Hello,

We maintain pumping stations and power lines in a river delta, and we build most of our own field equipment. Crews lose half a day going round by boat for crossings of under a kilometre. We want a small crewed electric multirotor that takes two people side by side, or 300 kg of people and tools, from one pad to the next. We would build ten a year. It is a premium product: safety and repair in the field come before price.

It should weigh no more than 300 kg empty and hover for four minutes at full load. Rate its supply at 200 kW and 363 V nominal, which suits our ground chargers (412 V at full charge, up to 30 A). The cabin should stay close to level while it travels. After the loss of any one lift motor or battery it must still land under control. If all else fails at height, craft and crew must come down together, upright. Landings at 1 m/s with a full load must not bend anything. Blade tips must not be able to strike a wall or railing alongside.

Ready to fly, it may be 6 m long, 3.5 m wide and 1.9 m high. For our shelters and trailers it must come down to 2.5 m wide, and two people must be able to roll it on tarmac. It flies in dry weather but stands outdoors in the sun.

It must take the bucket seats that we stock, 490 mm wide across their side mounts, with two M8 holes a side 290 mm apart. Lap belts anchor on 7/16-20 UNF bolts.

We have a general prototype shop: welding, machining, sheet and tube work, woodwork, plastics forming and printing. Foundries, moulders, platers and electronics assemblers are close by. We do not lay up composites.

Regards

**Design reasoning**

**1. The weight and the load cases**

My weight build-up gives 345 kg empty, so 645 kg or 6.33 kN loaded. Four cases size the craft:
- hover
- full lift, taken as 1.45 times the weight
- one rotor lost
- a 1 m/s landing. To hold it to 3.7 g, tyres that act as linear springs need v²/(1.7 g) = 60 mm of travel. There are 69 mm between tread and rim flange, rubber included.

**2. Eight rotors on four axes**

Four single rotors are simplest, but losing one loses the craft. Eight rotors side by side need the least power, but two rows of four, with the cabin between the pairs, are 4 x 1.4 + 1.7 = 7.3 m long against 6 m allowed. I stack two 1.4 m propellers on each of four axes, 140 mm apart and turning opposite ways.

Momentum theory asks for 6330^1.5/√(2 x 1.225 x 6.16) = 130 kW with each pair taken as one disc. I estimate 170 kW from the batteries.

If one rotor stops, its partner at 3700 rpm gives (3700/2850)² = 1.69 times its hover lift, or 1.33 kN. The diagonal station is throttled to match, and the other two carry 1.83 kN each.

**3. People between the discs, motors inside hoops**

Seats above the rotors would shorten the craft, but would block the inflow and put people over the blades. The cabin therefore lies between two rotor bays.

A motor pair could stand on the end of an arm. Instead, each pair sits inside an upright hoop, one motor hanging and one standing, with the propellers between them. The hoop is held at both ends, and ribs meet it 140 mm from the lift axis, so most of the lift goes straight into the central truss. The left and right axes are 1490 mm apart. The tips pass the 16 mm masts on the centre line by about 50 mm, which limits the propellers.

**4. Direct drive**

Hover takes an estimated 65 N·m at 2850 rpm, and the lost-rotor case 65 x 1.69 = 110 N·m. The motor is rated at 80 N·m with a peak of 130, so no reducer is needed. Magnets and propeller share one bell, so the shaft carries only thrust and tilt. It runs in two 6206 bearings, 55 mm apart.

**5. Propellers of wood**

Without lay-up the choice is wood or aluminium, and solid aluminium blades would weigh about five times as much. I use laminated mahogany. Two 8 mm pins carry the torque: at 130 N·m each takes 1.7 kN over 22 mm of wood, or 10 MPa. Spring washers keep the six M8 screws tight as the hub shrinks and swells.

**6. Fans to keep the cabin level**

Tilting the craft is the light way to travel, but it tips the crew. Two ducted fans give an estimated 335 N each, as much as 6° of tilt. Each motor gives 15 N·m at 7000 rpm. The ten blades are milled from 7075 and run 3 mm inside a rolled liner.

**7. A frame of welded aluminium tube**

The frame is 6061, bent soft, welded, then aged whole; the welds yield at 170 MPa. Steel of the same diameter and mass as a 40 x 2 tube would have a 0.7 mm wall, which dents and burns through. Main tubes are 40 mm, the ribs and most stays 32 mm, and end rods 20 mm.

**8. Seats and batteries hung from the same posts**

Two 490 mm seats with their mounts set the side rails 1210 mm apart. At 3.7 g each seat foot presses with 1.4 kN, if all eight share the load evenly. Four posts of 32 x 8 hang from the rails and hold two 30 x 40 x 4 cross bearers; the floor's edge leaves no room for a wider tube. With a 5 mm wall the posts would draw about 400 N·m from each end of a bearer and see 169 MPa, just short of yield. At 8 mm they are 1.2 times as stiff and draw about 412 N·m, but see only about 143 MPa with the load that hangs on them. Even rigid ends would draw no more than 1.4 x (587 x 623 + 43 x 1167)/1210 = 481 N·m, or 166 MPa. The bearers see about 148 MPa at their bolt holes. These are among the frame's most loaded pieces. The power pack bolts under the posts.

**9. Two packs, each meant to land the craft**

Seven 51.8 V modules in series give 363 V. Two such packs hold 16 kWh and weigh 83 kg. At 200 kW each gives 275 A of its 550 A. One feeds the upper lift motors and the other the lower ones, and a 400 A fuse ties them. One pack alone must give 170 kW/330 V = 515 A, for the landing only. Contactors for 500 A would fall 3% short, so they are rated at 600 A, above the pack's full 550 A. A test must show that the landing draws no more than the pack can give. Flight boards, 12 V rails and drive buses are doubled too.

**10. Guards that fold**

Bowed tubes stand more than 50 mm outside the tips. Fixed, they would leave the craft 3.17 m wide, so they hinge up: 85° in front, and 70° behind, where the ducts are in the way. The blades are turned roughly fore and aft for parking.

**11. Touching down and the last resort**

Each leg has two 260 mm pneumatic tyres on a trailing axle. Springs would add weight, so the tyres must take the landing alone; if they bottom in the drop test, they must grow. A ballistic parachute for 700 kg sits behind the cabin. Its four bridle legs meet above the loaded centre of gravity, so the craft hangs level.

**Making ten a year**
- Frame: sawn, bent and notched tube, welded in a jig. No casting tooling pays back.
- Tail wing: sawn from an aluminium aerofoil extrusion.
- Brackets, trays, floor and seat mounts: laser-cut sheet, folded where needed.
- Motor bases, bells, shafts and hubs: turned and milled.
- Fairings and duct cowls: ASA, which stands sunlight, vacuum-formed over plugs, so the walls need draft; flat pieces are laser-cut. Aerial dome and nose cap: sintered PA12.
- Propellers: routed from both sides.
- Bought: motor sets, controllers, batteries, switchgear, wheels, chocks, seats, belts, lashings, parachute.

**Assembly and service**
1. Weld, age and paint the frame.
2. Fit the front shield, legs and wheels.
3. Fit avionics, controllers, seats, belts and tail wing.
4. Build the lift units on the bench; four M8 screws hold each to its saddles.
5. Tie the motor cables to the hoops, clear of the blades; fit fairings and guards.
6. Fit the fan beam, roof and parachute. Each fan plugs onto the beam with one bolt.
7. Raise the power pack from below on four M8 screws. It comes out the same way for service.

**Check against the brief**
Not yet in the model that follows are the guard mesh, seat cross plates, chocks, tool lashings and swivelling wheels, which all hold up its release.
- Two people or 300 kg: seats and rotors are sized for it; to be proved in flight. Lashings for tools aren't in the model yet, and the 1.5 mm floor under them has to be worked out.
- 300 kg empty: missed, at an estimated 345 kg. No cheap change saves 45 kg: can you accept this, plus what the changes here add?
- Four minutes of hover: 80% of 16 kWh at 170 kW gives 4.5 minutes; to be tested. Aged batteries will use up that margin, so replace them below 170 kW x 4 min/0.8 = 14.2 kWh, or sooner if the craft, with its changes fitted, hovers on more than 170 kW.
- 200 kW at 363 V: met; each pack gives 275 A of its rated 550 A.
- Ground chargers: met; the inlets and charge relays take 450 V and 30 A, and each pack is charged at 22 A, its one-hour rate.
- Level cabin: to be tested. A kilometre in four minutes asks for 4.2 m/s; the drag then, against the fans' 670 N, has to be worked out.
- Loss of a motor or battery: 110 of 130 N·m is enough torque on paper, but above the continuous ratings of the motor and its controller, so only for a landing; to be tested. The current isn't shown: if the finished craft hovers on more than 550 A x 330 V = 181 kW, the packs must grow.
- Upright descent: the parachute is rated at 700 kg, only 55 kg above the estimate, so weigh the craft with its changes and fit a larger one if need be; to be tested. It is no help near the ground.
- Landing at 1 m/s: to be drop-tested, as it needs nearly all the tyres' travel and the seat feet may not share the load evenly. If they do, the cradle posts stay 16% below yield and the seat bearers 13%. A bearer taking 15% more than its half yields, so the crew's balance over the feet has to be worked out, as has weld fatigue.
- Blade tips: not shown for a wall, missed for a railing. How far a bump bends the guard toward the tips has to be worked out. The guard is one tube at one height, so a thin rail above or below it can still reach a blade. Each guard needs a stiff mesh as tall as both propellers and their bending; its weight has to be worked out. It must lift off before the guard folds, or it would hit the hoop or the duct.
- Size ready to fly: met, at 5.02 x 3.17 x 1.69 m of 6 x 3.5 x 1.9 m.
- Parked width: met, at 2.26 m of 2.5 m, over the rear guards.
- Rolling by hand: met in a straight line, where a drag of 3% of the weight takes a push of 100 N. Missed for turning: there is no steering, so it scrubs the tyres. The front axle carriers must swivel when unpinned; a bearing that allows this and still takes the landing has to be worked out. There is no brake either, so two chocks fly with it, strapped to the seat mounts between the seats and counted in the 300 kg.
- Sun: ASA and wide screw holes allow for it; to be tested. The PA12 pieces still need UV-proof paint, and the polycarbonate shield a UV-proof grade.
- Seats and lap belts: met, with 490 mm across the mounts, M8 holes 290 mm apart and 7/16-20 UNF bolts.
- Repair in the field: lift units, fans and power pack unbolt. Frame welds need ageing, so a bolted repair has to be worked out.
- Ten a year: these processes suit it. Price: not costed.

Other weak spots: the seat mounts yield at an estimated 1.7 g sideways, and a tip speed of 209 m/s in hover will be loud, so the crew needs ear defenders. The mounts also hold the lap belts, so each seat's pair must be joined by cross plates under the seat, sized for a side impact. The seat's shell comes within about 30 mm of the floor, so their shape and bolts have to be worked out round it.

design.py (build123d, millimetres) builds the pieces and their assembly, and ends with product, the parts list, where each made piece names the folder of its shop programs. Its other words: bodies: what moves as one, the first standing still; joins: how the copies of a body hold; joints: a tree, each at 0 in the pose drawn; stops: copies that meet at the end of a range; rolls: how it runs on the floor; cables: drawn only; order: each copy with the way it comes from, and how far; show: about six seconds of the product at work; along: threaded on before the wire is fixed; carries: the load of its use; yearly: how many are made in a year; spec: the ratings, loads, sizes and flows of such a product; drives: what moves each axis; tools: tool points with their payload; balances: it walks, flies, swims or balances. Part 1 of 5:

FILE: design.py
"""Two-seat electric air taxi: a welded tube truss with four coaxial lift stations and two ducted fans.

The nose points to -x and the left side to -y. The origin lies on the floor, amid the lift axes.
"""

import math
from bisect import bisect
from collections import defaultdict
from functools import cache
from typing import NamedTuple

from build123d import *


# ---------------------------------------------------------------- Sizes: frame
# Bent in the T4 temper, TIG-welded, aged as a whole and then painted: the welds yield at 170 MPa, and a landing of 3.7 g at full load brings the seat bearers to about 148 MPa
# Aluminium tube as (outside, wall)
MAIN, MEDIUM, LIGHT, STAY, RIB, BRACE = (40, 3), (40, 2.5), (40, 2), (32, 2), (32, 1.5), (25, 2)
CORNER_POST, CRADLE_POST, ROD, END_ROD, LACE = (32, 3), (32, 8), (20, 2), (20, 1.5), (16, 1.5)
PIPE, GUARD = (33.7, 3.2), (35, 1.5)  # legs and fan beam; rotor guards
BEARER, POST, CARRIER = (30, 2), (40, 2), (60, 3)  # square tube
SEAT_BEARER, SEAT_BEARER_H = (30, 4), 40
HEEL_BAR_X, HEEL_BAR_H = (-570, -795), 40  # they carry the footwell from side to side
ROLL_WEB = (510, 34, 8)  # takes the spine's push out to the tail stays, under the rear cover
TUBE_BEND = 110  # centre-line radius of every bend in the frame

LIFT_X, LIFT_Y, HOOP_Z = 1660, 745, 710  # centre of a rotor hoop
HOOP_A, HOOP_B = 810, 230  # its half length and half height
HOOP_KNEE, HOOP_SHOULDER = 350, 150
BULKHEAD_X, END_X, RIB_X = 857, 2463, 1520
RAIL_Y = 605
UPPER_Z, LOWER_Z, SILL_Z, BELLY_Z = 805, 615, 570, 320
SIDE_RUN, SIDE_NODES = 215, (320, 520)  # run of a side diagonal, and its feet on the lower rail
CRADLE_X, BELLY_STAY_X, BELLY_RAIL_Z = 275, 770, BELLY_Z + 20
KEEL = [(BULKHEAD_X, BELLY_Z), (1400, 335), (END_X, 520)]
TAIL_Z = 865
ROOF_X, ROOF_Z, ROOF_Y = 150, 1358, 38
ROLL_Z, ROLL_TOP_Y, ROLL_FOOT_Y = 1310, 410, 690
SPINE = [(-END_X, HOOP_Z), (-END_X, 850), (-1440, 1200), (-1000, 1268), (ROOF_X, ROOF_Z), (BULKHEAD_X, ROLL_Z)]
PYLON_FOOT_Y, NOSE_STAY_Z, ROOF_TUBE_Z = 185, 1200, 1045
NOSE_STAY_X, TAIL_BRACE_X, TAIL_STAY_Y = 2340, (1590, 2370), 315
LACE_Y = (55, 350, 395, 690)  # nodes of the end trusses
FLOOR_Z = 498
PLUG_FLANGE = 4
BEARER_SLEEVE, POST_SLEEVE, GUARD_SLEEVE = (14, 2), (10, 1.5), (12, 2)  # keep bolts from crushing the tubes
SHIELD_Y, SHIELD_TOP, SHIELD_T, SHIELD_SCREW_Y = 515, 1010, 3, (210, 370)  # the same holes anchor the harnesses at the rear

# ---------------------------------------------------------------- Sizes: lift unit
# Heights run toward the propeller, from a plane that lies by the inset inside the axis of the hoop's tube.
LIFT_INSET = 10  # room for the upper blades, which bend toward the hoop under load
CLAMP_T, CLAMP_GAP = 16, 1  # thickness of all tube clamps, and the slit that their bolts draw shut
MOUNT_X, MOUNT_Y, MOUNT_W, SADDLE_W, SADDLE_EAR, SADDLE_WINDOW = 56, 34, 86, 45, 10, (29, 32, 7)
BASE_H, WEB_TOP, HUB_TOP = 56, 68, 118  # inside of the motor
HUB_R, FOOT_R, RIM_R, STATOR_R, AIR_GAP = 36, 45, 102.5, (105, 125), 1
STACK, COILS, POLES = (74, 110), 36, 42
VENT_R, BASE_SPOKE_W = (48, 101), 20
BEARING_BORE, BEARING_D, BEARING_W = 30, 62, 16  # 6206-2RS C3
CUP_TOP, SHOULDER_H, NIP = 44, 115, 0.1  # the bearings lie between these heights, and the lower one stands proud of the base by the nip
BELL_R, YOKE_R, BELL_H, BELL_WEB, BOSS_R, BOSS_H = 138, 134, 70, (121, 126), 52, 132
SPOKES, SPOKE_W, WINDOW_R, WINDOW_CORNER, TRIM_R = 6, 16, (60, 122), 9, 105
SHAFT_TAIL, SHAFT_TOP, FLANGE_R, FLANGE, SPIGOT_D, SHOULDER_R, SHOULDER_FILLET = 33, 142, 46, (119, 127), 25, 18.5, 1
SHAFT_PITCH, RELIEF = 1.5, (43, 46)  # M30 x 1.5 for a KM6 lock nut
CUP_H, CUP_FLOOR, CUP_R, CUP_FLANGE, CUP_SCREW_R, CUP_THREAD = 23, 28, (28, 31), 4, 38, 12
CUP_PORT = (31, 11, 5)  # on the axis of the encoder's socket: height, diameter, depth
SENSOR_D, SENSOR_SCREW_R, BOARD_T = 45, 18, 1.6
PROP_PCD, PROP_BOLTS = 75, 6  # light-aircraft flange, 6 x M8 on 75
DRIVE_PIN, DRIVE_PIN_HOLE, SPRING_PAIR, COUNTERSINK = (8, 35), 8.1, 4.6, 11.4
PROP_HUB = (104, 138, 36)  # length, width, thickness
# Blade stations: radius, chord, thickness, trailing edge, angle; 660 of pitch over the outer half
PROP_BLADE = [(130, 129, 26, 12, 7), (210, 123, 21, 4, 14), (300, 115, 17, 2.5, 16), (400, 104, 14, 2, 14), (500, 89, 11, 2, 12), (600, 70, 8, 2, 10),
              (700, 44, 5, 2, 8.5)]
PROP_CAP_R, PROP_CAP_H, PROP_CAP_SEAT, PROP_CAP_POCKET = (50, 34), 34, 7, 19
PROP_PARKED = 22  # angle of the blades to the hoop

# ---------------------------------------------------------------- Sizes: ducted fan
# Stations run aft from the inlet.
FAN_X, FAN_Y, FAN_Z = 610, 735, 1390
DUCT_L, DUCT_CREST, DUCT_R, DUCT_BORE, DUCT_LIP, DUCT_EXIT, DUCT_BEVEL = 510, 178, 300, 208, 9, 230, 18
DUCT_SPLIT, LINER_T, BEAM_PORT = 180, 1, 36
FORMERS = {"Front": (170, 25), "Rear": (472, 10)}  # station, thickness
SCOOP, SCOOP_W, SCOOP_DEPTH, SCOOP_ANGLES = (225, 320), (34, 52), 24, (-22.5, 22.5)
WINDOW, WINDOW_AT, INLET_CORD_Y = (36, 24, 9), 294, 65
DUCT_CLIP_AT, DUCT_CLIP_ANGLE, CLIP_EYE, FAN_CABLE_D = 490, 30, (15, 9), 12  # holds the cable at the outlet, below the beam
FAN_BLADES, FAN_PLANE, TIP_GAP = 10, 122, 3
# Blade stations: radius, chord, thickness, trailing edge, sweep
FAN_BLADE = [(42, 20, 13, 4.5, 0), (80, 42, 7, 1.6, 3), (125, 68, 4.5, 1.2, 6), (165, 74, 3.5, 1.2, 4), (208, 64, 2.5, 1.2, -4)]
FAN_PITCH = 450  # takes the motor's rated torque at 7000 rpm
FAN_HUB_R, FAN_HUB_T, ROOT_R, ROOT_NECK, ROOT_FOOT, ROOT_FILLET = 45, 18, (25, 35), 32, 44, 4  # blade roots
FAN_MOTOR_D, FAN_MOTOR_L, FAN_MOTOR_PCD, FAN_PILOT, FAN_SHAFT, FAN_KEY = 100, 130, 75, 50, 20, 6
HOLDER_AT, HOLDER_L, HOLDER_R, HOLDER_WALL = 165, 112, 55, 8
HOLDER_VENT, HOLDER_WINDOW, HOLDER_WINDOW_AT = (40, 12), 40, (199, 249)  # the fan cools its motor through these
VANE_AT, VANE_L, VANE_T = 185, 85, 3
SPINNER_R, SPINNER_L, SPINNER_THREAD = 28, 46, 22
SOCKET_R, SOCKET_BOLT_R = 135, 105  # the fan beam plugs into a socket on the holder
BEAM_CLAMP_Y, BEAM_CLAMP_W, BEAM_CLAMP_BOLTS = 270, 26, (-29, 42, 106)
LIGHT_BAR = (70, 580, 22)

# ---------------------------------------------------------------- Sizes: guards and fairings
HINGE_Y, HINGE_Z, LUG_T, STRUT_T = LIFT_Y + 50, 695, 6, 8
GUARD_X = HOOP_A - LUG_T / 2 - STRUT_T - GUARD[0] / 2
GUARD_BOW, GUARD_BEND = [(GUARD_X, -18), (GUARD_X, 240), (650, 540), (370, 745)], 350
STRUT_REACH, STRUT_DROP = 100, 55
WASHER_T = 1.6  # under the clamp bolts of the guards and the foot bolts of the seats
FOLD = {"front": 85, "rear": 70}  # the rear guards stop short of the ducts
SKIN = 2
# Control points of the pod's profile, from tip to tip: x, half height, depth
POD = [(-452, 0, 0), (-452, 95, 93), (-300, 140, 102), (50, 93, 84), (330, 38, 78), (452, 56, 67), (452, 0, 0)]
POD_FULLNESS, BLISTER_RIM = 0.55, 14
POD_OUT, POD_RIBS, PAD_T = 702, (6, 11), 25  # the ribs stand at these stations of the profile
# Arch stations from the crown: run along the hoop, top, shoulder and hem above the tube's axis, reach outward
ARCH = [(0, 38, -52, -58, 128), (45, 38, -52, -58, 123), (90, 36, -50, -57, 105), (130, 34, -43, -52, 80), (170, 32, -29, -42, 57),
        (215, 30, -14, -30, 41), (265, 27, -3, -24, 32), (322, 24, 3, -22, 26), (376, 23.2, 4.6, -22, 23.6), (430, 23, 5, -22, 23)]
ARCH_END, ARCH_EDGE, ARCH_SCREWS = 880, -22, (-675, -450, 450, 675)
RIVET_NUT_HOLE, RIVET_NUT_HEAD, FAIRING_WASHER, FAIRING_HOLE = 7, 1, 2, 6.5  # the wide holes let the plastic grow in the sun
ROLL_FAIRING, ROLL_FAIRING_SCREWS = [(55, -20), (540, -24), (540, 52), (55, 22)], (110, 290, 470)  # up a leg of the roll hoop, and aft of its axis
STRIP_SEAM, STRIP_TILT, STRIP_FOOT, STRIP_RIDGE, STRIP_SHOULDER, NOSE_CAP_W = -2350, 11, 21, 44, (67, 33), 105
STRIP_PLAN = [(0, 76), (900, 89), (1400, 98), (2120, 98), (2260, 20)]  # from the seam, half width
STRIP_PADS = (-2310, -1750, -1220, -750, -330)
DOME = [(0, 0, 0), (0, 75, 92), (182, 56, 82), (365, 98, 128), (365, 0, 0)]  # control points, as for the pod
DOME_X, DOME_FULLNESS, ROOF_PLATE_T, GNSS_AT = -118, 0.75, 6, 200
DOME_PEG, DOME_SCREW, DOME_SEAT = 24, 315, 7
HATCH_X, HATCH_Z, HATCH, HATCH_LAND, SEAL_T = 1015, 1338, (200, 245, 55), 9, 3
COVER_RIM = [(36, 455), (95, 455), (478, 95)]  # along the tail stays, half width
COVER_POSTS, COVER_POST_D, COVER_THREAD = {"Front": 990, "Rear": 1080}, 12, 14  # on the tail stays
BRIDLE_D, BRIDLE_EYE, BRIDLE_Y, BRIDLE_GATE = 8, (12, 4), (578, 339), (25, 150)  # the rope, its front and rear eyes, and its way out of the cover
WING_X, WING_Z, WING_CHORD, WING_T, WING_SPAN, WING_WALL = 2335, 1098, 150, 25, 1410, 1.5
WING_PORTS, WING_PORT_D = ((40, 5.5), (40, 19.5), (95, 5.5)), 3.4
FIN, FIN_T = [(-75, 78), (-38, 2), (62, -16), (92, -104), (140, -104), (186, 100)], 3  # from the wing's leading edge
BRACKET_Y, BRACKET_T, WING_BOLTS, WING_LUG_H = 640, 6, (22, 78), 26
WING_CLAMP, WING_CLAMP_AT, WING_CLAMP_BOLT, WING_PAD_T = (62, 22), 55, 23, 4

# ---------------------------------------------------------------- Sizes: landing gear
LEG_X, LEG_Y, LEG_FOOT, LEG_TOP = 902, 545, 95, 835
LEG_SOCKET = (46, 32)  # width, height
WHEEL_D, WHEEL_W, WHEEL_BEAD, WHEEL_RIM_W, WHEEL_HUB, WHEEL_SEAT = 260, 85, 100, 55, 75, 47  # 3.00-4
TREAD_BLOCKS = 36
AXLE_D, AXLE_SLEEVE, AXLE_BORE, AXLE_THREAD, TRAIL, WHEEL_Y = 20, (25, 2.5), 20.5, 26, 60, 82
CARRIER_H, CARRIER_FOOT_T, U_BOLT_D, U_BOLT_Z = 140, 4, 6, (110, 220)
CARRIER_BOLT_Z = 195  # keeps the wheels straight
U_BOLT_R, U_BOLT_L = (PIPE[0] + U_BOLT_D) / 2, PIPE[0] / 2 + CARRIER[0] + 10

# ---------------------------------------------------------------- Sizes: cabin and electrics
FLOOR_X, FLOOR_T, SILL_END, TRAY_T, LID_T = 825, 1.5, 620, 1.5, 1
FLOOR_TAB_X = 790  # behind the sills a tab hangs each rear corner of the floor from its rail
SEAT_Y, SEAT_W, SEAT_PAD, SEAT_MOUNT_T, SEAT_MOUNT_R, SEAT_FOOT = 290, 490, 32, 5, 7.5, 40
SEAT_RAIL, SEAT_EAR, BELT_EAR = (24, 28), 16, 20  # a mount's angle between its feet, and its metal round the seat's and the belt's bolts
SEAT_BOLTS = ((-275, 655), (15, 655))  # side mounts, M8 at 290
# Seat stations: x and z of the shell, x and z of the bolster's edge, half width
SEAT = [(-490, 695, -478, 755, 215), (-400, 660, -385, 865, 240), (-250, 585, -230, 805, 238), (-110, 532, -115, 765, 234),
        (-10, 548, -62, 765, 232), (70, 622, -15, 792, 232), (200, 800, 75, 900, 238), (295, 935, 160, 1035, 262),
        (362, 1030, 300, 1075, 195), (410, 1100, 370, 1128, 142), (455, 1165, 422, 1187, 112)]
BELT_W, BELT_T, BELT_Y, BELT_SLOT = 70, 3, 80, (338, 1015)
LAP_W, LAP_ANCHOR, LAP_PLATE_T, LAP_CRANK = 50, (-120, 556), 3, 30
BELT_BOLT, BELT_HOLE = (11.11, 1.27, 25.4), 11.5  # 7/16-20 UNF x 1 in, as for all harness anchors
MODULE, MODULES, MODULE_PITCH, PACK_Y = (120, 300, 120), 7, 135, 415
MODULE_STEP, TERMINAL_X, BUSBAR_T, TERMINAL_WASHER, BOOT_H = (50, 22), 40, 3, 1.5, 13  # terminals and links
MODULE_SCREWS, PACK_LID_SCREW_Y = ((-40, -110), (40, 110)), (-60, 110)
SWITCH_BOX = (660, 360, 110)  # switchgear
EARTH_X = (310, 420)  # bonding studs in the switch box and in the floor
LINK_SPAN, STUD_Y, STUD_H = MODULE_PITCH - 2 * TERMINAL_X, 140, 72  # the main terminals stand in a row, one link apart
POWER_BLOCK, BLOCK_STUD, CONTACTOR_STUD, PLUG_STUD = (100, 330, STUD_H), 30, 19, 30
CONTACTOR_X = BLOCK_STUD + LINK_SPAN + CONTACTOR_STUD
PLUG_X, PLUG_GRIP = CONTACTOR_X + CONTACTOR_STUD + LINK_SPAN + PLUG_STUD, (56, 50, 28)
# Units in the switch box: size, and places in its right half; the left half is the same, turned end for end
SWITCHGEAR = {"Service plug": ((100, 64, STUD_H), [(-PLUG_X, STUD_Y)]),
              "Contactor": ((80, 64, STUD_H), [(-CONTACTOR_X, STUD_Y), (CONTACTOR_X, STUD_Y)]),
              "Precharge relay": ((70, 36, 40), [(-CONTACTOR_X, 78)]), "Charge relay": ((70, 40, 44), [(220, STUD_Y)]),
              "Battery manager": ((140, 90, 36), [(128, 57)]), "Converter": ((120, 62, 30), [(-202, 42)]), "Backup battery": ((110, 70, 32), [(265, 58)])}
RANGER, RANGER_X, LEAD_PORT_D = (50, 36, 24), -90, 14
CONTROLLER, CONTROLLER_X, CONTROLLER_Y, CONTROLLER_Z = (200, 105, 58), 625, (450, 300, 150), 345  # lower, upper, fan
CONTROLLER_FAN = (92, 25)
CHARGE_INLET, CHARGE_INLET_D = (-50, 100), 32  # in a hanger of each controller tray
BAY, BAY_FLANGE, BAY_LIP, BAY_SCREW_X = (250, 1100), 30, 25, 95
AVIONICS, AVIONICS_X, AVIONICS_WALL, AVIONICS_LEDGE, AVIONICS_CORNER = (126, 196, 37), 640, 3, 10, 14
CASE_X, SUPPLY_SOCKET_Y, SIGNAL_SOCKETS_Y = 13, 14, (-2, -14, -24)  # the case reaches aft of the boards, which gives their plugs room
FLIGHT_BOARD, FLIGHT_HOLES, FLIGHT_Y = (80, 80), (70, 70), 43
DAMPER_D, DAMPER_H, DAMPERS, AVIONICS_LID_SCREWS, AVIONICS_PORT = 20, 30, (90, 124), (AVIONICS[0] - 9, AVIONICS[1] - 9), (22.5, 22)
DAMPER_WAIST = (8, 12)  # diameter, length
CONSOLE_X, CONSOLE, CONSOLE_T = -425, (180, 80, 260), 3
HOOP_TIES, LEG_TIES, ROLL_TIES, FAN_RISER = (480, 650), (520, 775), (310, 385), (BULKHEAD_X + 28, 500)
CAMERA_X, HANDLE_X, TABLET_Y, RADIO_Y, CLIP_T = (-550, -185), 220, -240, 240, 4
CANISTER_Z, CANISTER_BOLTS = 915, [(y, z) for z in (1000, 1190) for y in (-10, 10)]

CLEAR = {3: 3.4, 4: 4.5, 5: 5.5, 6: 6.6, 8: 9}  # ISO 273 clearance holes
PIVOT_HOLE = 8.2
TAPPED = 14  # depth of the M6 holes in bought units
UP, DOWN, AFT, FORE, RIGHT = (0, 0, 1), (0, 0, -1), (1, 0, 0), (-1, 0, 0), (0, 1, 0)
ON, UNDER = (Align.CENTER, Align.CENTER, Align.MIN), (Align.CENTER, Align.CENTER, Align.MAX)


# ---------------------------------------------------------------- Modelling helpers
def polar(r, angle):
    return r * math.cos(math.radians(angle)), r * math.sin(math.radians(angle))


def bolt_circle(r, count, start=0):
    return [polar(r, start + k * 360 / count) for k in range(count)]


def grid(length, width):
    return [(sx * length / 2, sy * width / 2) for sx in (-1, 1) for sy in (-1, 1)]


def outline(points, radius=0):
    """A closed polygon as a sketch, its corners rounded."""
    with BuildSketch(mode=Mode.PRIVATE) as sketch:
        turn = sum(a[0] * b[1] - a[1] * b[0] for a, b in zip(points, [*points[1:], points[0]]))
        Polygon(*(points if turn > 0 else points[::-1]), align=None)
        if radius:
            fillet(sketch.vertices(), radius)
    return sketch.sketch


def turned(profile):
    """A solid of revolution about z, from the corners (radius, z) of its section."""
    with BuildPart(mode=Mode.PRIVATE) as part:
        revolve(Plane.XZ * outline(profile), Axis.Z)
    return part.part


def ring(bore, outside, low, high):
    return [(bore / 2, low), (outside / 2, low), (outside / 2, high), (bore / 2, high)]


class Fold(NamedTuple):
    way: float  # direction in the flat, from the base toward the flange
    at: float  # how far that way the bend begins
    angle: float  # positive folds up
    radius: float

    def k_factor(self, t):
        return 0.38 if self.radius <= t else 0.43 if self.radius <= 3 * t else 0.5

    def allowance(self, t):
        return math.radians(abs(self.angle)) * (self.radius + self.k_factor(t) * t)


def flanges(way, t, outside, *legs):
    """Square folds of radius t, from the outside size of the base and of each leg (negative: folded down). Gives the folds and the blank's edge."""
    folds, at = [], outside - 2 * t
    for leg in legs:
        folds.append(Fold(way, at, math.copysign(90, leg), t))
        at += folds[-1].allowance(t) + abs(leg) - 4 * t
    return folds[::-1], at + 2 * t


def both_flanges(way, t, outside, *legs):
    folds, edge = flanges(way, t, outside, *legs)
    return [f for fold in folds for f in (fold, fold._replace(way=way + 180))], edge


class Blank(NamedTuple):
    flat: Sketch
    t: float
    folds: list = []  # the outermost first
    taps: list = []  # x, y, thread


def sheet_piece(blank):
    """A flat blank, tapped and folded."""
    with BuildPart() as part:
        extrude(blank.flat, blank.t, dir=UP)
        for x, y, d in blank.taps:
            with Locations((x, y)):
                Hole(d / 2)
        for fold in blank.folds:
            way, used = Vector(polar(1, fold.way)), fold.allowance(blank.t)
            start = Plane(way * fold.at, z_dir=way)
            hinge = Axis(start.origin + (0, 0, blank.t + fold.radius if fold.angle > 0 else -fold.radius), way.cross(Vector(UP)))
            flange = split(part.part, start.offset(used), Keep.TOP, mode=Mode.PRIVATE)
            split(bisect_by=start, keep=Keep.BOTTOM)
            root = [f for f in part.faces().filter_by(start) if abs(f.center().dot(way) - fold.at) < 1e-3 and 0 < f.center().Z < blank.t]
            revolve(root, hinge if fold.angle > 0 else -hinge, abs(fold.angle))
            add(flange.translate(way * -used).rotate(hinge, fold.angle))
    return part.part


def aerofoil(chord, thick, tail):
    """A flat-bottomed blade section about its middle, nose toward +x: back, leading edge, face, trailing edge."""
    low = -0.4 * thick
    nose, end = Vector(chord / 2 - 0.22 * thick, low + 0.22 * thick), Vector((tail - chord) / 2, low + tail / 2)
    back = [Vector(-0.1 * chord, low + thick), Vector(nose.X - 0.2 * chord, low + 1.4 * thick)]

    def tangent_point(centre, toward, side):
        radius, way = centre.Y - low, toward - centre
        return centre + polar(radius, math.degrees(math.atan2(way.Y, way.X) + side * math.acos(radius / way.length)))
    with BuildLine(mode=Mode.PRIVATE) as line:
        top = Bezier(tangent_point(end, back[0], 1), *back, tangent_point(nose, back[1], -1))
        ThreePointArc(top @ 1, (chord / 2, nose.Y), (nose.X, low))
        Line((nose.X, low), (end.X, low))
        ThreePointArc((end.X, low), (-chord / 2, end.Y), top @ 0)
    return Wire(line.edges())


def blister_section(x, half, depth, fullness):
    """An arch across x that stands on z = 0; a fullness of 0.55 makes it half an ellipse."""
    with BuildLine(mode=Mode.PRIVATE) as line:
        Bezier((x, half, 0), (x, half, fullness * depth), (x, fullness * half, depth), (x, 0, depth))
        Bezier((x, 0, depth), (x, -fullness * half, depth), (x, -half, fullness * depth), (x, -half, 0))
        Line((x, -half, 0), (x, half, 0))
    return Wire(line.edges())


def blister_stations(controls, inset=0.0, count=20):
    """x, half width and depth along a streamlined profile, smaller by inset all round."""
    stations = []
    for k in range(count + 1):
        u, points = 0.012 + 0.976 * k / count, [Vector(control) for control in controls]
        while len(points) > 1:  # a Bezier curve
            tangent, points = points[1] - points[0], [a + (b - a) * u for a, b in zip(points, points[1:])]
        (x, *sizes), (dx, *slopes) = points[0], tangent
        shift = inset * sum(slopes) / math.hypot(2 * dx, sum(slopes))
        stations.append((x + shift, *(size + (slope * shift - inset * math.hypot(dx, slope)) / dx for size, slope in zip(sizes, slopes))))
    return stations


def blister(controls, fullness, inset=0.0):
    return Solid.make_loft([blister_section(*station, fullness) for station in blister_stations(controls, inset)])


def blister_shell(controls, fullness, wall):
    """Its rim lies a little above the body's middle, which gives it draft."""
    with BuildPart() as part:
        add(blister(controls, fullness).split(Plane.XY.offset(BLISTER_RIM)))
        add(blister(controls, fullness, wall), mode=Mode.SUBTRACT)
    return part.part


# ---------------------------------------------------------------- The frame's tubes
class Tube(NamedTuple):
    stock: tuple  # outside, wall
    runs: list  # for each copy, the corners of its centre line
    start: tuple = ()  # the tubes that its first end is notched and welded to
    end: tuple = ()
    square: bool = False
    radius: float = TUBE_BEND
    depth: float = 0  # of a box section that is deeper than wide
    ease: float = 0.2  # where it lands on a bend, its notch is cut this much deeper


def between(a, b, **at):
    """The point of the line from a to b that has the given x, y or z."""
    ((axis, value),) = at.items()
    k = "xyz".index(axis)
    return tuple(p + (q - p) * (value - a[k]) / (b[k] - a[k]) for p, q in zip(a, b))


def spread(signs, *points):
    """A centre line, mirrored into each of the quarters that the signs of x and y name."""
    return [[(sx * x, sy * y, z) for x, y, z in points] for sx, sy in signs]


def centred(points):
    return [(x, 0, z) for x, z in points]


def across(x, y, z):
    return (x, -y, z), (x, y, z)


def hoop_half(up):
    quarter = [(HOOP_KNEE, HOOP_B), (HOOP_A, HOOP_SHOULDER), (HOOP_A, 0)]
    return [(LIFT_X + a, LIFT_Y, HOOP_Z + up * b) for a, b in [(-a, b) for a, b in quarter[::-1]] + quarter]


def on_hoop(x):
    return between(*hoop_half(1)[3:5], x=x)


def on_spine(x):
    k = bisect([p[0] for p in SPINE], x)
    return between(*centred(SPINE[k - 1:k + 1]), x=x)


def under_roof(s, x):
    """On a roof tube, with z hanging down."""
    (run,) = spread([(1, s)], *(ROOF_TUBE[:2] if x < ROOF_X else ROOF_TUBE[1:]))
    along = Vector(run[1]) - run[0]
    return Plane(between(*run, x=x), along, along.cross(along.cross(Vector(UP))))


CORNERS = [(-1, -1), (-1, 1), (1, -1), (1, 1)]  # front left, front right, rear left, rear right
ENDS, SIDES = [(-1, 1), (1, 1)], [(1, -1), (1, 1)]
HANDS = (("left", -1), ("right", 1))
KEEL_NODE = between(*centred(KEEL[1:]), x=RIB_X)
PYLON = (on_spine(-BULKHEAD_X), (-BULKHEAD_X, PYLON_FOOT_Y, UPPER_Z))
NOSE_STAY = ((-NOSE_STAY_X, *on_hoop(NOSE_STAY_X)[1:]), between(*PYLON, z=NOSE_STAY_Z))
TAIL_STAY = ((BULKHEAD_X, TAIL_STAY_Y, ROLL_Z), (END_X, 0, TAIL_Z))
TAIL_BRACE = (between(*TAIL_STAY, x=TAIL_BRACE_X[0]), on_hoop(TAIL_BRACE_X[1]))
ROOF_TUBE = (between(*PYLON, z=ROOF_TUBE_Z), (ROOF_X, ROOF_Y, ROOF_Z - 8), (BULKHEAD_X, ROLL_TOP_Y - 25, ROLL_Z - 8))
NOSE_NODE, TAIL_NODE = between(*NOSE_STAY, x=-RIB_X), between(*TAIL_STAY, x=RIB_X)
HOOP, UPPER_CROSS = ("Upper hoop half", "Lower hoop half"), ("Upper cross tube",)
END_RODS = ("End rod left", "End rod right", "Nose rod left", "Nose rod right")
TAIL_STAYS = ("Tail stay left", "Tail stay right")

TUBES = {
    "Upper hoop half": Tube(LIGHT, [spread([(sx, sy)], *hoop_half(1))[0][::sx * sy] for sx, sy in CORNERS]),
    "Lower hoop half": Tube(MEDIUM, spread(CORNERS, *hoop_half(-1))),
    "Upper cross tube": Tube(MEDIUM, spread([(-1, 1), (1, -1)], *across(BULKHEAD_X, LIFT_Y, UPPER_Z)), HOOP, HOOP, ease=0.6),
    "Bottom cross tube": Tube(LIGHT, spread(ENDS, *across(BULKHEAD_X, RAIL_Y + 22, BELLY_Z))),
    "Corner post": Tube(CORNER_POST, spread(CORNERS, (BULKHEAD_X, RAIL_Y, BELLY_Z), (BULKHEAD_X, RAIL_Y, UPPER_Z)),
                        ("Bottom cross tube",), ("Upper cross tube", "Upper rail")),
    "Upper rail": Tube(STAY, spread(SIDES, (-BULKHEAD_X, RAIL_Y, UPPER_Z), (BULKHEAD_X, RAIL_Y, UPPER_Z)), UPPER_CROSS, UPPER_CROSS),
    "Lower rail": Tube(STAY, spread(SIDES, (-BULKHEAD_X, RAIL_Y, SILL_Z), (BULKHEAD_X, RAIL_Y, SILL_Z)), ("Corner post",), ("Corner post",)),
    "Side diagonal": Tube(BRACE, [run for x, way in zip(SIDE_NODES, (-1, 1))
                                  for run in spread(CORNERS, (x, RAIL_Y, SILL_Z), (x + way * SIDE_RUN, RAIL_Y, UPPER_Z))],
                          ("Lower rail",), ("Upper rail",)),
    "Cradle post": Tube(CRADLE_POST, spread(CORNERS, (CRADLE_X, RAIL_Y, SILL_Z), (CRADLE_X, RAIL_Y, BELLY_Z + PLUG_FLANGE)), ("Lower rail",)),
    "Belly stay": Tube(ROD, spread(CORNERS, (CRADLE_X, RAIL_Y, BELLY_RAIL_Z), (BELLY_STAY_X, RAIL_Y, SILL_Z)), ("Cradle post",), ("Lower rail",)),
    "Belly rail": Tube(ROD, spread(SIDES, (-CRADLE_X, RAIL_Y, BELLY_RAIL_Z), (CRADLE_X, RAIL_Y, BELLY_RAIL_Z)), ("Cradle post",), ("Cradle post",)),
    "Seat bearer": Tube(SEAT_BEARER, spread(ENDS, *across(CRADLE_X, RAIL_Y, FLOOR_Z - SEAT_BEARER_H / 2)),
                        ("Cradle post",), ("Cradle post",), square=True, depth=SEAT_BEARER_H),
    "Nose keel": Tube(LIGHT, spread([(-1, 1)], *centred(KEEL + [(END_X, HOOP_Z)])), ("Bottom cross tube",)),
    "Tail keel": Tube(LIGHT, [centred(KEEL + [(END_X, TAIL_Z + 28)])], ("Bottom cross tube",)),
    "Spine": Tube(LIGHT, [centred(SPINE)], (), ("Roll hoop",)),
    "Roll hoop": Tube(MAIN, [[(BULKHEAD_X, -ROLL_FOOT_Y, UPPER_Z), *across(BULKHEAD_X, ROLL_TOP_Y, ROLL_Z), (BULKHEAD_X, ROLL_FOOT_Y, UPPER_Z)]],
                      UPPER_CROSS, UPPER_CROSS),
    "Centre post": Tube(POST, [[(BULKHEAD_X, 0, UPPER_Z), (BULKHEAD_X, 0, ROLL_Z)]], UPPER_CROSS, ("Roll hoop", "Spine"), square=True),
    "Nose mast": Tube(LACE, [[(-RIB_X, *KEEL_NODE[1:]), on_spine(-RIB_X)]], ("Nose keel",), ("Spine",)),
    "Tail mast": Tube(LACE, [[KEEL_NODE, (RIB_X, 0, TAIL_NODE[2])]], ("Tail keel",), ("Tail tie",)),
    "Tail tie": Tube(STAY, [across(*TAIL_NODE)], TAIL_STAYS[:1], TAIL_STAYS[1:]),
    "End lace": Tube(LACE, [run for low, high in (LACE_Y[:2], LACE_Y[:1:-1])
                            for run in spread(CORNERS, (END_X, low, LOWER_Z), (END_X, high, UPPER_Z))], END_RODS, END_RODS),
}
for hand, s in HANDS:  # tubes whose notches make them handed
    one, diagonal = [(1, s)], [(1, s), (-1, -s)]
    TUBES |= {
        f"Hoop stub {hand}": Tube(STAY, spread(diagonal, (BULKHEAD_X, RAIL_Y, LOWER_Z), (BULKHEAD_X, LIFT_Y, LOWER_Z)), ("Corner post",), HOOP, ease=0.35),
        f"Lower rib {hand}": Tube(RIB, spread(diagonal, KEEL_NODE, (RIB_X, LIFT_Y, HOOP_Z - HOOP_B)), ("Nose keel", "Tail keel"), HOOP),
        f"End rod {hand}": Tube(END_ROD, spread(diagonal, (END_X, 0, LOWER_Z), (END_X, LIFT_Y, LOWER_Z))
                                + spread([(1, -s)], (END_X, 0, UPPER_Z), (END_X, LIFT_Y, UPPER_Z)), ("Nose keel", "Tail keel"), HOOP),
        f"Nose rod {hand}": Tube(END_ROD, spread(one, (-END_X, 0, UPPER_Z), (-END_X, LIFT_Y, UPPER_Z)), ("Spine",), HOOP),
        f"Pylon leg {hand}": Tube(STAY, spread(one, *PYLON), ("Spine", "Pylon leg left") if s > 0 else ("Spine",), UPPER_CROSS),
        f"Nose stay {hand}": Tube(RIB, spread(one, *NOSE_STAY), HOOP, (f"Pylon leg {hand}",)),
        f"Inner nose rib {hand}": Tube(RIB, spread(one, on_spine(-RIB_X), NOSE_NODE), ("Spine",), (f"Nose stay {hand}",)),
        f"Outer nose rib {hand}": Tube(RIB, spread(one, NOSE_NODE, (-RIB_X, LIFT_Y, HOOP_Z + HOOP_B)), (f"Nose stay {hand}",), HOOP),
        f"Roof tube {hand}": Tube(RIB, spread(one, *ROOF_TUBE), (f"Pylon leg {hand}",), ("Roll hoop",), ease=1.5),
        f"Tail stay {hand}": Tube(STAY, spread(one, *TAIL_STAY), ("Roll hoop",), ("Tail keel", "Tail stay left") if s > 0 else ("Tail keel",)),
        f"Tail rib {hand}": Tube(RIB, spread(one, TAIL_NODE, (RIB_X, LIFT_Y, HOOP_Z + HOOP_B)), (f"Tail stay {hand}",), HOOP),
        f"Tail brace {hand}": Tube(STAY, spread(one, *TAIL_BRACE), (f"Tail stay {hand}",), HOOP),
    }
FRAME_TUBES = list(TUBES)
TUBES |= {  # tubes without notches
    "Heel bar": Tube(BEARER, [across(x, RAIL_Y - STAY[0] / 2 - 2 * FLOOR_T, FLOOR_Z + FLOOR_T + HEEL_BAR_H / 2) for x in HEEL_BAR_X],
                     square=True, depth=HEEL_BAR_H),
    "Guard": Tube(GUARD, spread(CORNERS, *[(LIFT_X + a, HINGE_Y + b, HINGE_Z) for a, b in GUARD_BOW + [(-a, b) for a, b in GUARD_BOW[::-1]]]),
                  radius=GUARD_BEND),
    "Leg": Tube(PIPE, spread(CORNERS, (LEG_X, LEG_Y, LEG_FOOT), (LEG_X, LEG_Y, LEG_TOP))),
    "Battery bearer": Tube(BEARER, spread(ENDS, *across(CRADLE_X, RAIL_Y + 18, BELLY_Z - BEARER[0] / 2)), square=True),
    "Fan beam": Tube(PIPE, [across(BULKHEAD_X, FAN_Y - HOLDER_R - 2, FAN_Z)]),
}
SEAT_FOOT_Y = [s * SEAT_Y + t * (SEAT_W / 2 + SEAT_FOOT - 13) for s in (-1, 1) for t in (-1, 1)]
TUBE_HOLES = {  # in the first copy: centre, direction, diameter
    "Upper cross tube": [((-BULKHEAD_X, s * y, UPPER_Z), AFT, CLEAR[6]) for s in (-1, 1) for y in SHIELD_SCREW_Y],
    "Bottom cross tube": [((-BULKHEAD_X, s * y, BELLY_Z), AFT, CLEAR[6]) for s in (-1, 1) for y in SHIELD_SCREW_Y],
    "Seat bearer": [((-CRADLE_X, y, FLOOR_Z - SEAT_BEARER_H / 2), UP, BEARER_SLEEVE[0]) for y in SEAT_FOOT_Y],
    "Roof tube right": [(under_roof(1, HANDLE_X).origin, under_roof(1, HANDLE_X).y_dir, CLEAR[6])],
    "Centre post": [((BULKHEAD_X, y, z), AFT, POST_SLEEVE[0]) for y, z in CANISTER_BOLTS],
    "Guard": [((-LIFT_X + s * GUARD_X, -HINGE_Y - out, HINGE_Z), AFT, GUARD_SLEEVE[0]) for s in (-1, 1) for out in (0, STRUT_REACH)],
    "Leg": [((-LEG_X, -LEG_Y, z), RIGHT, CLEAR[8]) for z in (BELLY_Z, UPPER_Z)] + [((-LEG_X, -LEG_Y, CARRIER_BOLT_Z), AFT, CLEAR[8])],
    "Battery bearer": [((-CRADLE_X, s * RAIL_Y, BELLY_Z - BEARER[0] / 2), UP, BEARER_SLEEVE[0]) for s in (-1, 1)],
    "Fan beam": [((BULKHEAD_X, s * (FAN_Y - SOCKET_BOLT_R), FAN_Z), AFT, CLEAR[8]) for s in (-1, 1)],
}


@cache
def centre_line(name, k=0):
    points = TUBES[name].runs[k]
    with BuildLine(mode=Mode.PRIVATE) as line:
        FilletPolyline(*points, radius=TUBES[name].radius) if len(points) > 2 else Line(*points)
    return line.wire()


@cache
def notches(name, k, end):
    """What the first (0) or last (-1) end of a copy is notched to: (host copy, point on its axis, its direction, hole saw)."""
    tube, found = TUBES[name], []
    node, inner = map(Vector, tube.runs[k][:-3:-1] if end else tube.runs[k][:2])
    for host in tube.end if end else tube.start:
        for n in range(len(TUBES[host].runs)):
            edge = min(centre_line(host, n).edges(), key=lambda e: e.distance_to(node))
            if edge.distance_to(node) < TUBES[host].stock[0] / 2:
                foot = edge.closest_points(node)[0]
                ease = (inner - node).normalized() * tube.ease * (edge.geom_type == GeomType.CIRCLE)
                found.append((f"{host}-{n + 1}", (node if (foot - node).length < 1 else foot) + ease, edge.tangent_at(foot), TUBES[host].stock[0]))
    return found


@cache
def tube_plane(name, k=0):
    """A copy's own axes: x along its first run, z toward its first bend, or else along its first notch."""
    a, b, *rest = map(Vector, TUBES[name].runs[k])
    along = (b - a).normalized()
    cuts = notches(name, k, 0)
    toward = Vector(0, 0, 1) if abs(along.Z) < 0.9 else Vector(1, 0, 0)
    if rest:
        toward = rest[0] - b
    elif cuts:
        toward = cuts[0][2] * math.copysign(1, cuts[0][2].dot(along))
    return Plane(a, along, toward - along * toward.dot(along))


def set_back(name, end):
    """How far short of its node an end is sawn: where its bore leaves the host, so that the notch has no feather edge."""
    tube, cuts = TUBES[name], notches(name, 0, end)
    if not cuts:
        return 0
    node, inner = map(Vector, tube.runs[0][:-3:-1] if end else tube.runs[0][:2])
    _, foot, axis, saw = cuts[0]
    flat = lambda v: v - axis * v.dot(axis)
    mouth, bore = Plane(node, z_dir=inner - node), tube.stock[0] / 2 - tube.stock[1]
    way, exits = flat(mouth.z_dir), []
    for angle in range(0, 360, 5):
        p = flat(mouth.from_local_coords((*polar(bore, angle), 0)) - foot)
        root = p.dot(way) ** 2 - way.dot(way) * (p.dot(p) - saw ** 2 / 4)
        exits.append((math.sqrt(max(root, 0)) - p.dot(way)) / way.dot(way))
    return round(min(exits))


@cache
def sawn_points(name):
    """The corners of a tube's centre line as it is sawn, in its own axes."""
    points = [tube_plane(name).to_local_coords(Vector(p)) for p in TUBES[name].runs[0]]
    first = points[0] + (points[1] - points[0]).normalized() * set_back(name, 0)
    last = points[-1] + (points[-2] - points[-1]).normalized() * set_back(name, -1)
    return [first, *points[1:-1], last]


def tube_cuts(name):
    """Notches and bolt holes in a tube's own axes: (centre, direction, diameter, length)."""
    plane, d = tube_plane(name), TUBES[name].stock[0]
    cuts = [(foot, axis, saw, 6 * d) for end in (0, -1) for _, foot, axis, saw in notches(name, 0, end)]
    cuts += [(Vector(at), Vector(axis), hole, max(d, TUBES[name].depth) + 4) for at, axis, hole in TUBE_HOLES.get(name, [])]
    return [(plane.to_local_coords(at), plane.to_local_coords(plane.origin + axis), saw, length) for at, axis, saw, length in cuts]


def tube_piece(name):
    tube, points = TUBES[name], sawn_points(name)
    d, wall = tube.stock
    cuts = tube_cuts(name)
    with BuildPart() as part:
        with BuildSketch(Plane.YZ.offset(points[0].X)):
            for size, mode in ((d, Mode.ADD), (d - 2 * wall, Mode.SUBTRACT)):
                Rectangle(size, size + max(0, tube.depth - d), mode=mode) if tube.square else Circle(size / 2, mode=mode)
        if len(points) > 2:
            with BuildLine():
                FilletPolyline(*points, radius=tube.radius)
            sweep()
        else:
            extrude(amount=points[1].X - points[0].X)
        for at, axis, saw, length in cuts:
            with Locations(Plane(at, z_dir=axis)):
                Cylinder(saw / 2, length, mode=Mode.SUBTRACT)
    return part.part


def make_upper_hoop_half():
    return tube_piece("Upper hoop half")


def make_lower_hoop_half():
    return tube_piece("Lower hoop half")


def make_upper_cross_tube():
    return tube_piece("Upper cross tube")


def make_bottom_cross_tube():
    return tube_piece("Bottom cross tube")


def make_corner_post():
    return tube_piece("Corner post")


def make_upper_rail():
    return tube_piece("Upper rail")


def make_lower_rail():
    return tube_piece("Lower rail")


def make_side_diagonal():
    return tube_piece("Side diagonal")


def make_cradle_post():
    return tube_piece("Cradle post")


def make_belly_stay():
    return tube_piece("Belly stay")


def make_belly_rail():
    return tube_piece("Belly rail")


def make_seat_bearer():
    return tube_piece("Seat bearer")


def make_nose_keel():
    return tube_piece("Nose keel")


def make_tail_keel():
    return tube_piece("Tail keel")


def make_spine():
    return tube_piece("Spine")


def make_roll_hoop():
    return tube_piece("Roll hoop")


def make_centre_post():
    return tube_piece("Centre post")


def make_nose_mast():
    return tube_piece("Nose mast")


def make_tail_mast():
    return tube_piece("Tail mast")


def make_tail_tie():
    return tube_piece("Tail tie")


def make_end_lace():
    return tube_piece("End lace")


def make_hoop_stub_left():
    return tube_piece("Hoop stub left")


def make_lower_rib_left():
    return tube_piece("Lower rib left")


def make_end_rod_left():
    return tube_piece("End rod left")


def make_nose_rod_left():
    return tube_piece("Nose rod left")


def make_pylon_leg_left():
    return tube_piece("Pylon leg left")


def make_nose_stay_left():
    return tube_piece("Nose stay left")


def make_inner_nose_rib_left():
    return tube_piece("Inner nose rib left")


def make_outer_nose_rib_left():
    return tube_piece("Outer nose rib left")


def make_roof_tube_left():
    return tube_piece("Roof tube left")


def make_tail_stay_left():
    return tube_piece("Tail stay left")


def make_tail_rib_left():
    return tube_piece("Tail rib left")


def make_tail_brace_left():
    return tube_piece("Tail brace left")


def make_hoop_stub_right():
    return tube_piece("Hoop stub right")


def make_lower_rib_right():
    return tube_piece("Lower rib right")


def make_end_rod_right():
    return tube_piece("End rod right")


def make_nose_rod_right():
    return tube_piece("Nose rod right")


def make_pylon_leg_right():
    return tube_piece("Pylon leg right")


def make_nose_stay_right():
    return tube_piece("Nose stay right")


def make_inner_nose_rib_right():
    return tube_piece("Inner nose rib right")


def make_outer_nose_rib_right():
    return tube_piece("Outer nose rib right")


def make_roof_tube_right():
    return tube_piece("Roof tube right")


def make_tail_stay_right():
    return tube_piece("Tail stay right")


def make_tail_rib_right():
    return tube_piece("Tail rib right")


def make_tail_brace_right():
    return tube_piece("Tail brace right")


def make_heel_bar():
    return tube_piece("Heel bar")


def make_guard():
    return tube_piece("Guard")


def make_leg():
    return tube_piece("Leg")


def make_battery_bearer():
    return tube_piece("Battery bearer")


def make_fan_beam():
    return tube_piece("Fan beam")


# ---------------------------------------------------------------- Lift unit
MOUNT_BOLTS = grid(2 * MOUNT_X, 2 * MOUNT_Y)
CUP_SCREWS = bolt_circle(CUP_SCREW_R, 3)
SENSOR_SCREWS = bolt_circle(SENSOR_SCREW_R, 2, 90)
PROP_HOLES = bolt_circle(PROP_PCD / 2, PROP_BOLTS)
DRIVE_PINS, BELL_SCREWS = bolt_circle(PROP_PCD / 2, 2, 90), bolt_circle(PROP_PCD / 2, 2, 30)
TRIM_HOLES = bolt_circle(TRIM_R, SPOKES)  # M5, for the screws and washers that trim the running rotor to grade G 6.3
SHAFT_R, SEAT_R = BEARING_BORE / 2, (BEARING_D - 0.03) / 2  # the seat is N7


def motor_saddle_outline():
    with BuildSketch(mode=Mode.PRIVATE) as sketch:
        with Locations((0, -LIFT_INSET)):
            Rectangle(SADDLE_W, BASE_H + LIFT_INSET, align=(Align.CENTER, Align.MIN))
        with Locations((0, BASE_H - SADDLE_EAR / 2)):
            RectangleRounded(MOUNT_W, SADDLE_EAR, 2)
        fillet(sketch.vertices().group_by(Axis.Y)[1].sort_by(Axis.X)[1:3], 4.5)
        with Locations((0, -LIFT_INSET)):
            Circle(MAIN[0] / 2, mode=Mode.SUBTRACT)
        with Locations((0, BASE_H - SADDLE_EAR - SADDLE_WINDOW[1] / 2)):
            RectangleRounded(*SADDLE_WINDOW, mode=Mode.SUBTRACT)  # the sensor cable passes here
    return sketch.sketch


def clamp_block(sketch, bolts, thread):
    """A clamp half: the tube lies along z, and the bolts along y."""
    with BuildPart() as part:
        extrude(sketch, CLAMP_T / 2, both=True)
        with Locations(*[Plane((x, 0, 0), z_dir=RIGHT) for x in bolts]):
            Cylinder(CLEAR[thread] / 2, 200, mode=Mode.SUBTRACT)
    return part.part


def make_motor_saddle():
    """Welded to the hoop; the motor is screwed to its ears."""
    return clamp_block(motor_saddle_outline(), (-MOUNT_Y, MOUNT_Y), 8)


STATOR_SEAT, STATOR_STOP, FOOT_H = STATOR_R[0] - 0.04, STATOR_R[0] + 1.5, CUP_TOP + NIP  # the seat leaves a bond line
BASE_UNDERSIDE = [(FOOT_R, FOOT_H), (FOOT_R, BASE_H), (STATOR_STOP - 0.5, BASE_H), (STATOR_STOP, BASE_H + 0.5)]
BASE_TOPSIDE = [(HUB_R, HUB_TOP), (HUB_R, STACK[1]), (STATOR_SEAT - 1, STACK[1]), (STATOR_SEAT, STACK[1] - 1), (STATOR_SEAT, STACK[0]), (STATOR_STOP, STACK[0])]
BASE_BORE = [(SEAT_R + 0.8, FOOT_H), (SEAT_R, FOOT_H + 0.8), (SEAT_R, SHOULDER_H), (CUP_R[0], SHOULDER_H), (CUP_R[0], HUB_TOP)]


def base_vents():
    """Between four spokes, which run through the mounting bolts."""
    with BuildSketch(mode=Mode.PRIVATE) as sketch:
        Circle(VENT_R[1])
        Circle(VENT_R[0], mode=Mode.SUBTRACT)
        for s in (-1, 1):
            Rectangle(2 * RIM_R, BASE_SPOKE_W, rotation=s * math.degrees(math.atan2(MOUNT_Y, MOUNT_X)), mode=Mode.SUBTRACT)
        fillet(sketch.vertices(), WINDOW_CORNER)
    return sketch.sketch


def make_motor_base():
    with BuildPart() as part:
        add(turned(BASE_UNDERSIDE + BASE_TOPSIDE[::-1] + BASE_BORE[::-1]))
        add(turned(ring(2 * HUB_R, 2 * RIM_R, WEB_TOP, HUB_TOP)), mode=Mode.SUBTRACT)
        extrude(base_vents(), WEB_TOP, dir=UP, mode=Mode.SUBTRACT)
        for places, d, top in ((MOUNT_BOLTS, 8, WEB_TOP), (CUP_SCREWS, 5, FOOT_H + CUP_THREAD), (CUP_SCREWS, 4.2, FOOT_H + CUP_THREAD + 3.2)):
            with Locations(*places):
                Cylinder(d / 2, top, align=ON, mode=Mode.SUBTRACT)
    return part.part


COIL_R, COIL_DEPTH = STATOR_R[1] - 8, 14
LEAD_EXIT = (-COIL_R - COIL_DEPTH / 2, 0, 52)


def make_lift_stator():
    with BuildPart() as part:
        add(turned(ring(2 * STATOR_R[0], 2 * STATOR_R[1], *STACK)))
        with Locations((0, 0, sum(STACK) / 2)), PolarLocations(COIL_R, COILS):
            Box(COIL_DEPTH, 14, STACK[1] - STACK[0] + 14)  # end turns of the coils
        with Locations((-COIL_R, 0, LEAD_EXIT[2] - 10)):
            Box(COIL_DEPTH, 20, STACK[0] - LEAD_EXIT[2] + 10, align=ON)  # potted lead exit
    return part.part


def make_lift_magnet_rotor():
    bore = STATOR_R[1] + AIR_GAP
    with BuildPart() as part:
        add(turned(ring(2 * bore, 2 * YOKE_R - 0.08, *STACK)))
        with Locations((0, 0, STACK[0])), PolarLocations(bore, POLES):
            Box(7, 4, STACK[1] - STACK[0], align=ON, mode=Mode.SUBTRACT)  # gaps between the magnets
    return part.part


BELL_OUTSIDE = [(BELL_R - 0.5, BELL_H), (BELL_R, BELL_H + 0.5), (BELL_R, BELL_WEB[1] - 5), (BELL_R - 5, BELL_WEB[1]),
                (BOSS_R + 6, BELL_WEB[1]), (BOSS_R, BOSS_H)]
BELL_BORE = [(YOKE_R + 1, BELL_H), (YOKE_R, BELL_H + 1), (YOKE_R, STACK[1]), (YOKE_R - 1, STACK[1]), (YOKE_R - 1, BELL_WEB[0]), (FLANGE_R + 1, BELL_WEB[0]),
             (FLANGE_R + 1, FLANGE[1]), (SPIGOT_D / 2 + 1, FLANGE[1]), (SPIGOT_D / 2, FLANGE[1] + 1), (SPIGOT_D / 2, BOSS_H)]


def bell_windows():
    with BuildSketch(mode=Mode.PRIVATE) as sketch:
        Circle(WINDOW_R[1])
        Circle(WINDOW_R[0], mode=Mode.SUBTRACT)
        with PolarLocations(BELL_R / 2, SPOKES):
            Rectangle(BELL_R, SPOKE_W, mode=Mode.SUBTRACT)
        fillet(sketch.vertices(), WINDOW_CORNER)
    return sketch.sketch


def make_motor_bell():
    with BuildPart() as part:
        add(turned(BELL_OUTSIDE + BELL_BORE[::-1]))
        extrude(bell_windows(), BOSS_H, dir=UP, mode=Mode.SUBTRACT)
        for places, d in ((PROP_HOLES, CLEAR[8]), (DRIVE_PINS, DRIVE_PIN_HOLE), (TRIM_HOLES, 5)):
            with Locations(*places):
                Hole(d / 2)
        with Locations((0, 0, BOSS_H)), Locations(*BELL_SCREWS):
            CounterSinkHole(CLEAR[5] / 2, COUNTERSINK / 2, counter_sink_angle=90)
    return part.part


JOURNAL_R, SPIGOT_R = SHAFT_R + 0.004, SPIGOT_D / 2 - 0.015  # k5 in the bearings, a slip fit in the bell
SHAFT_TAIL_END = [(10, SHAFT_TAIL), (10, SHAFT_TAIL + 1.5), (SHAFT_R - 1.2, SHAFT_TAIL + 1.5), (SHAFT_R, SHAFT_TAIL + 2.7), (SHAFT_R, RELIEF[0]),
                  (JOURNAL_R, RELIEF[1])]
SHAFT_SHOULDER = [(SHOULDER_R, SHOULDER_H), (SHOULDER_R, FLANGE[0] - 2), (SHOULDER_R + 2, FLANGE[0]), (FLANGE_R, FLANGE[0])]
SHAFT_TOP_END = [(SPIGOT_R - 1, SHAFT_TOP), (SPIGOT_R, SHAFT_TOP - 1), (SPIGOT_R, FLANGE[1]), (FLANGE_R, FLANGE[1])]
RELIEF_D, MAGNET, MAGNET_SEAT, SHAFT_BORE = BEARING_BORE - 2.4, (6, 3), 6.1, (20, 102)
MAGNET_RECESS = (12, 2)  # keeps the steel away from the poles of the magnet

def make_motor_shaft():
    """From bar that comes hardened and tempered."""
    with BuildPart() as part:
        add(turned([(0, SHAFT_TAIL), *SHAFT_TAIL_END, (JOURNAL_R, SHOULDER_H), *SHAFT_SHOULDER, *SHAFT_TOP_END[::-1], (0, SHAFT_TOP)]))
        fillet(part.edges().sort_by_distance((JOURNAL_R, 0, SHOULDER_H))[0], SHOULDER_FILLET)
        add(turned(ring(RELIEF_D, BEARING_D, *RELIEF)), mode=Mode.SUBTRACT)
        with Locations((0, 0, SHAFT_TAIL)):
            Cylinder(MAGNET_RECESS[0] / 2, MAGNET_RECESS[1], align=ON, mode=Mode.SUBTRACT)
            Cylinder(MAGNET_SEAT / 2, MAGNET[1], align=ON, mode=Mode.SUBTRACT)
        with Locations((0, 0, SHAFT_TOP)):
            Hole(SHAFT_BORE[0] / 2, SHAFT_BORE[1])
        for places, d in ((PROP_HOLES, 8), (DRIVE_PINS, DRIVE_PIN[0]), (BELL_SCREWS, 5)):
            with Locations(*places):
                Cylinder(d / 2, SHAFT_TOP, align=ON, mode=Mode.SUBTRACT)
    return part.part


SPACER_ENDS = (CUP_TOP + BEARING_W, SHOULDER_H - BEARING_W)  # the two spacers are faced to length as a pair
INNER_SPACER, OUTER_SPACER = (BEARING_BORE + 0.2, 36), (2 * CUP_R[0], BEARING_D - 0.2)


def make_inner_spacer():
    return turned(ring(*INNER_SPACER, *SPACER_ENDS))


def make_outer_spacer():
    return turned(ring(*OUTER_SPACER, *SPACER_ENDS))


def make_bearing_inner_ring():
    with BuildPart() as part:
        add(turned(ring(BEARING_BORE, 40.4, 0, BEARING_W)))
        chamfer(part.edges().filter_by(GeomType.CIRCLE).group_by(SortBy.RADIUS)[0], 1)
    return part.part


def make_bearing_outer_ring():
    with BuildPart() as part:
        add(turned(ring(40.8, BEARING_D, 0, BEARING_W)))
        chamfer(part.edges().filter_by(GeomType.CIRCLE).group_by(SortBy.RADIUS)[-1], 1)
    return part.part


def make_shaft_lock_nut():
    with BuildPart() as part:  # KM6
        add(turned([(SHAFT_R, 0), (19, 0), (22.5, 2), (22.5, 7), (SHAFT_R, 7)]))
        with PolarLocations(22.5, 4):
            Box(4, 5, 14, mode=Mode.SUBTRACT)
    return part.part


def make_drive_pin():
    with BuildPart() as part:  # ISO 2338
        Cylinder(DRIVE_PIN[0] / 2, DRIVE_PIN[1], align=ON)
        chamfer(part.edges().filter_by(GeomType.CIRCLE), 0.8)
    return part.part


def make_spring_washer_pair():
    """Two DIN 6796 washers, rim on rim, 5.2 high when free: they follow the wooden hub as it shrinks and swells."""
    rise = SPRING_PAIR / 2 - 2
    return turned([(4.2, 0), (6.5, 0), (9, rise), (9, SPRING_PAIR - rise), (6.5, SPRING_PAIR), (4.2, SPRING_PAIR), (4.2, SPRING_PAIR - 2),
                   (8, SPRING_PAIR / 2), (4.2, 2)])


def make_encoder_magnet():
    with BuildPart() as part:
        Cylinder(MAGNET[0] / 2, MAGNET[1], align=ON)
    return part.part


CUP_OUTSIDE = [(CUP_R[1] - 1, CUP_H), (CUP_R[1], CUP_H + 1), (CUP_R[1], CUP_TOP - CUP_FLANGE), (FOOT_R, CUP_TOP - CUP_FLANGE), (FOOT_R, CUP_TOP)]
CUP_BORE = [(15, CUP_FLOOR - 2), (15, CUP_FLOOR), (CUP_R[0], CUP_FLOOR), (CUP_R[0], CUP_TOP)]
CUP_MOUTH = Plane((-CUP_R[1], 0, CUP_PORT[0]), z_dir=FORE)


def make_encoder_cup():
    """Clamps both outer rings and their spacer against the base's shoulder, and houses the encoder board."""
    _, port, depth = CUP_PORT
    with BuildPart() as part:
        add(turned([(0, CUP_H), *CUP_OUTSIDE, *CUP_BORE[::-1], (0, CUP_BORE[0][1])]))
        for places, d in ((CUP_SCREWS, CLEAR[5]), (SENSOR_SCREWS, 3)):
            with Locations(*places):
                Hole(d / 2)
        add(CUP_MOUTH * turned([(0, 1), (port / 2, 1), (port / 2, -depth), (0, -depth - 0.3 * port)]), mode=Mode.SUBTRACT)
    return part.part


def make_encoder_grommet():
    """Slit, so that it goes round the lead once that is plugged in."""
    r = CUP_PORT[1] / 2 + 0.03
    return turned([(2, -4), (r - 0.5, -4), (r, -3.5), (r, 0), (7, 0), (7, 2), (3.5, 6), (2, 6)])


def make_encoder_board():
    with BuildPart() as part:
        Cylinder(SENSOR_D / 2, BOARD_T, align=ON)
        with Locations(*SENSOR_SCREWS):
            Hole(1.6)
    return part.part


@cache
def make_propeller_ccw():
    """Lifts when it turns anticlockwise, seen from above. Sanded, painted, its leading edges taped against erosion, and balanced on a mandrel."""
    length, width, thick = PROP_HUB
    flat, half = (width - thick) / 2, thick / 2
    with BuildLine() as hub:
        Bezier((-flat, half), (-0.1 * width, half), (0.2 * width, half), (flat, half))
        ThreePointArc((flat, half), (width / 2, 0), (flat, -half))
        Line((flat, -half), (-flat, -half))
        ThreePointArc((-flat, -half), (-width / 2, 0), (-flat, half))
    root = Plane.YZ.offset(length / 2) * Wire(hub.edges())
    stations = [Plane.YZ.offset(r) * aerofoil(chord, t, tail).rotate(Axis.Z, angle) for r, chord, t, tail, angle in PROP_BLADE]
    with BuildPart() as part:
        extrude(Face(root), length, dir=FORE)
        with PolarLocations(0, 2):
            add(Solid.make_loft([root, *stations]))
        Hole(SPIGOT_D / 2 + 0.1)
        for places, d in ((PROP_HOLES, CLEAR[8]), (DRIVE_PINS, DRIVE_PIN_HOLE)):
            with Locations(*places):
                Hole(d / 2)
    return part.part


def make_propeller_cw():
    with BuildPart() as part:
        mirror(make_propeller_ccw(), Plane.XZ)
    return part.part


CONE_OUTSIDE = [(PROP_CAP_R[0], 0), (PROP_CAP_R[0], PROP_CAP_SEAT + 3), (PROP_CAP_R[1], PROP_CAP_H)]
CONE_BORE = [(26, 0), (26, PROP_CAP_H - 2)]


def make_crush_cone():
    """Spreads the bolts' load over the propeller's hub."""
    with BuildPart() as part:
        add(turned([*CONE_OUTSIDE, (0, PROP_CAP_H), (0, CONE_BORE[1][1]), *CONE_BORE[::-1]]))
        with Locations(*PROP_HOLES):
            Hole(CLEAR[8] / 2)
            with Locations((0, 0, PROP_CAP_SEAT)):
                Cylinder(PROP_CAP_POCKET / 2, PROP_CAP_H, align=ON, mode=Mode.SUBTRACT)
    return part.part
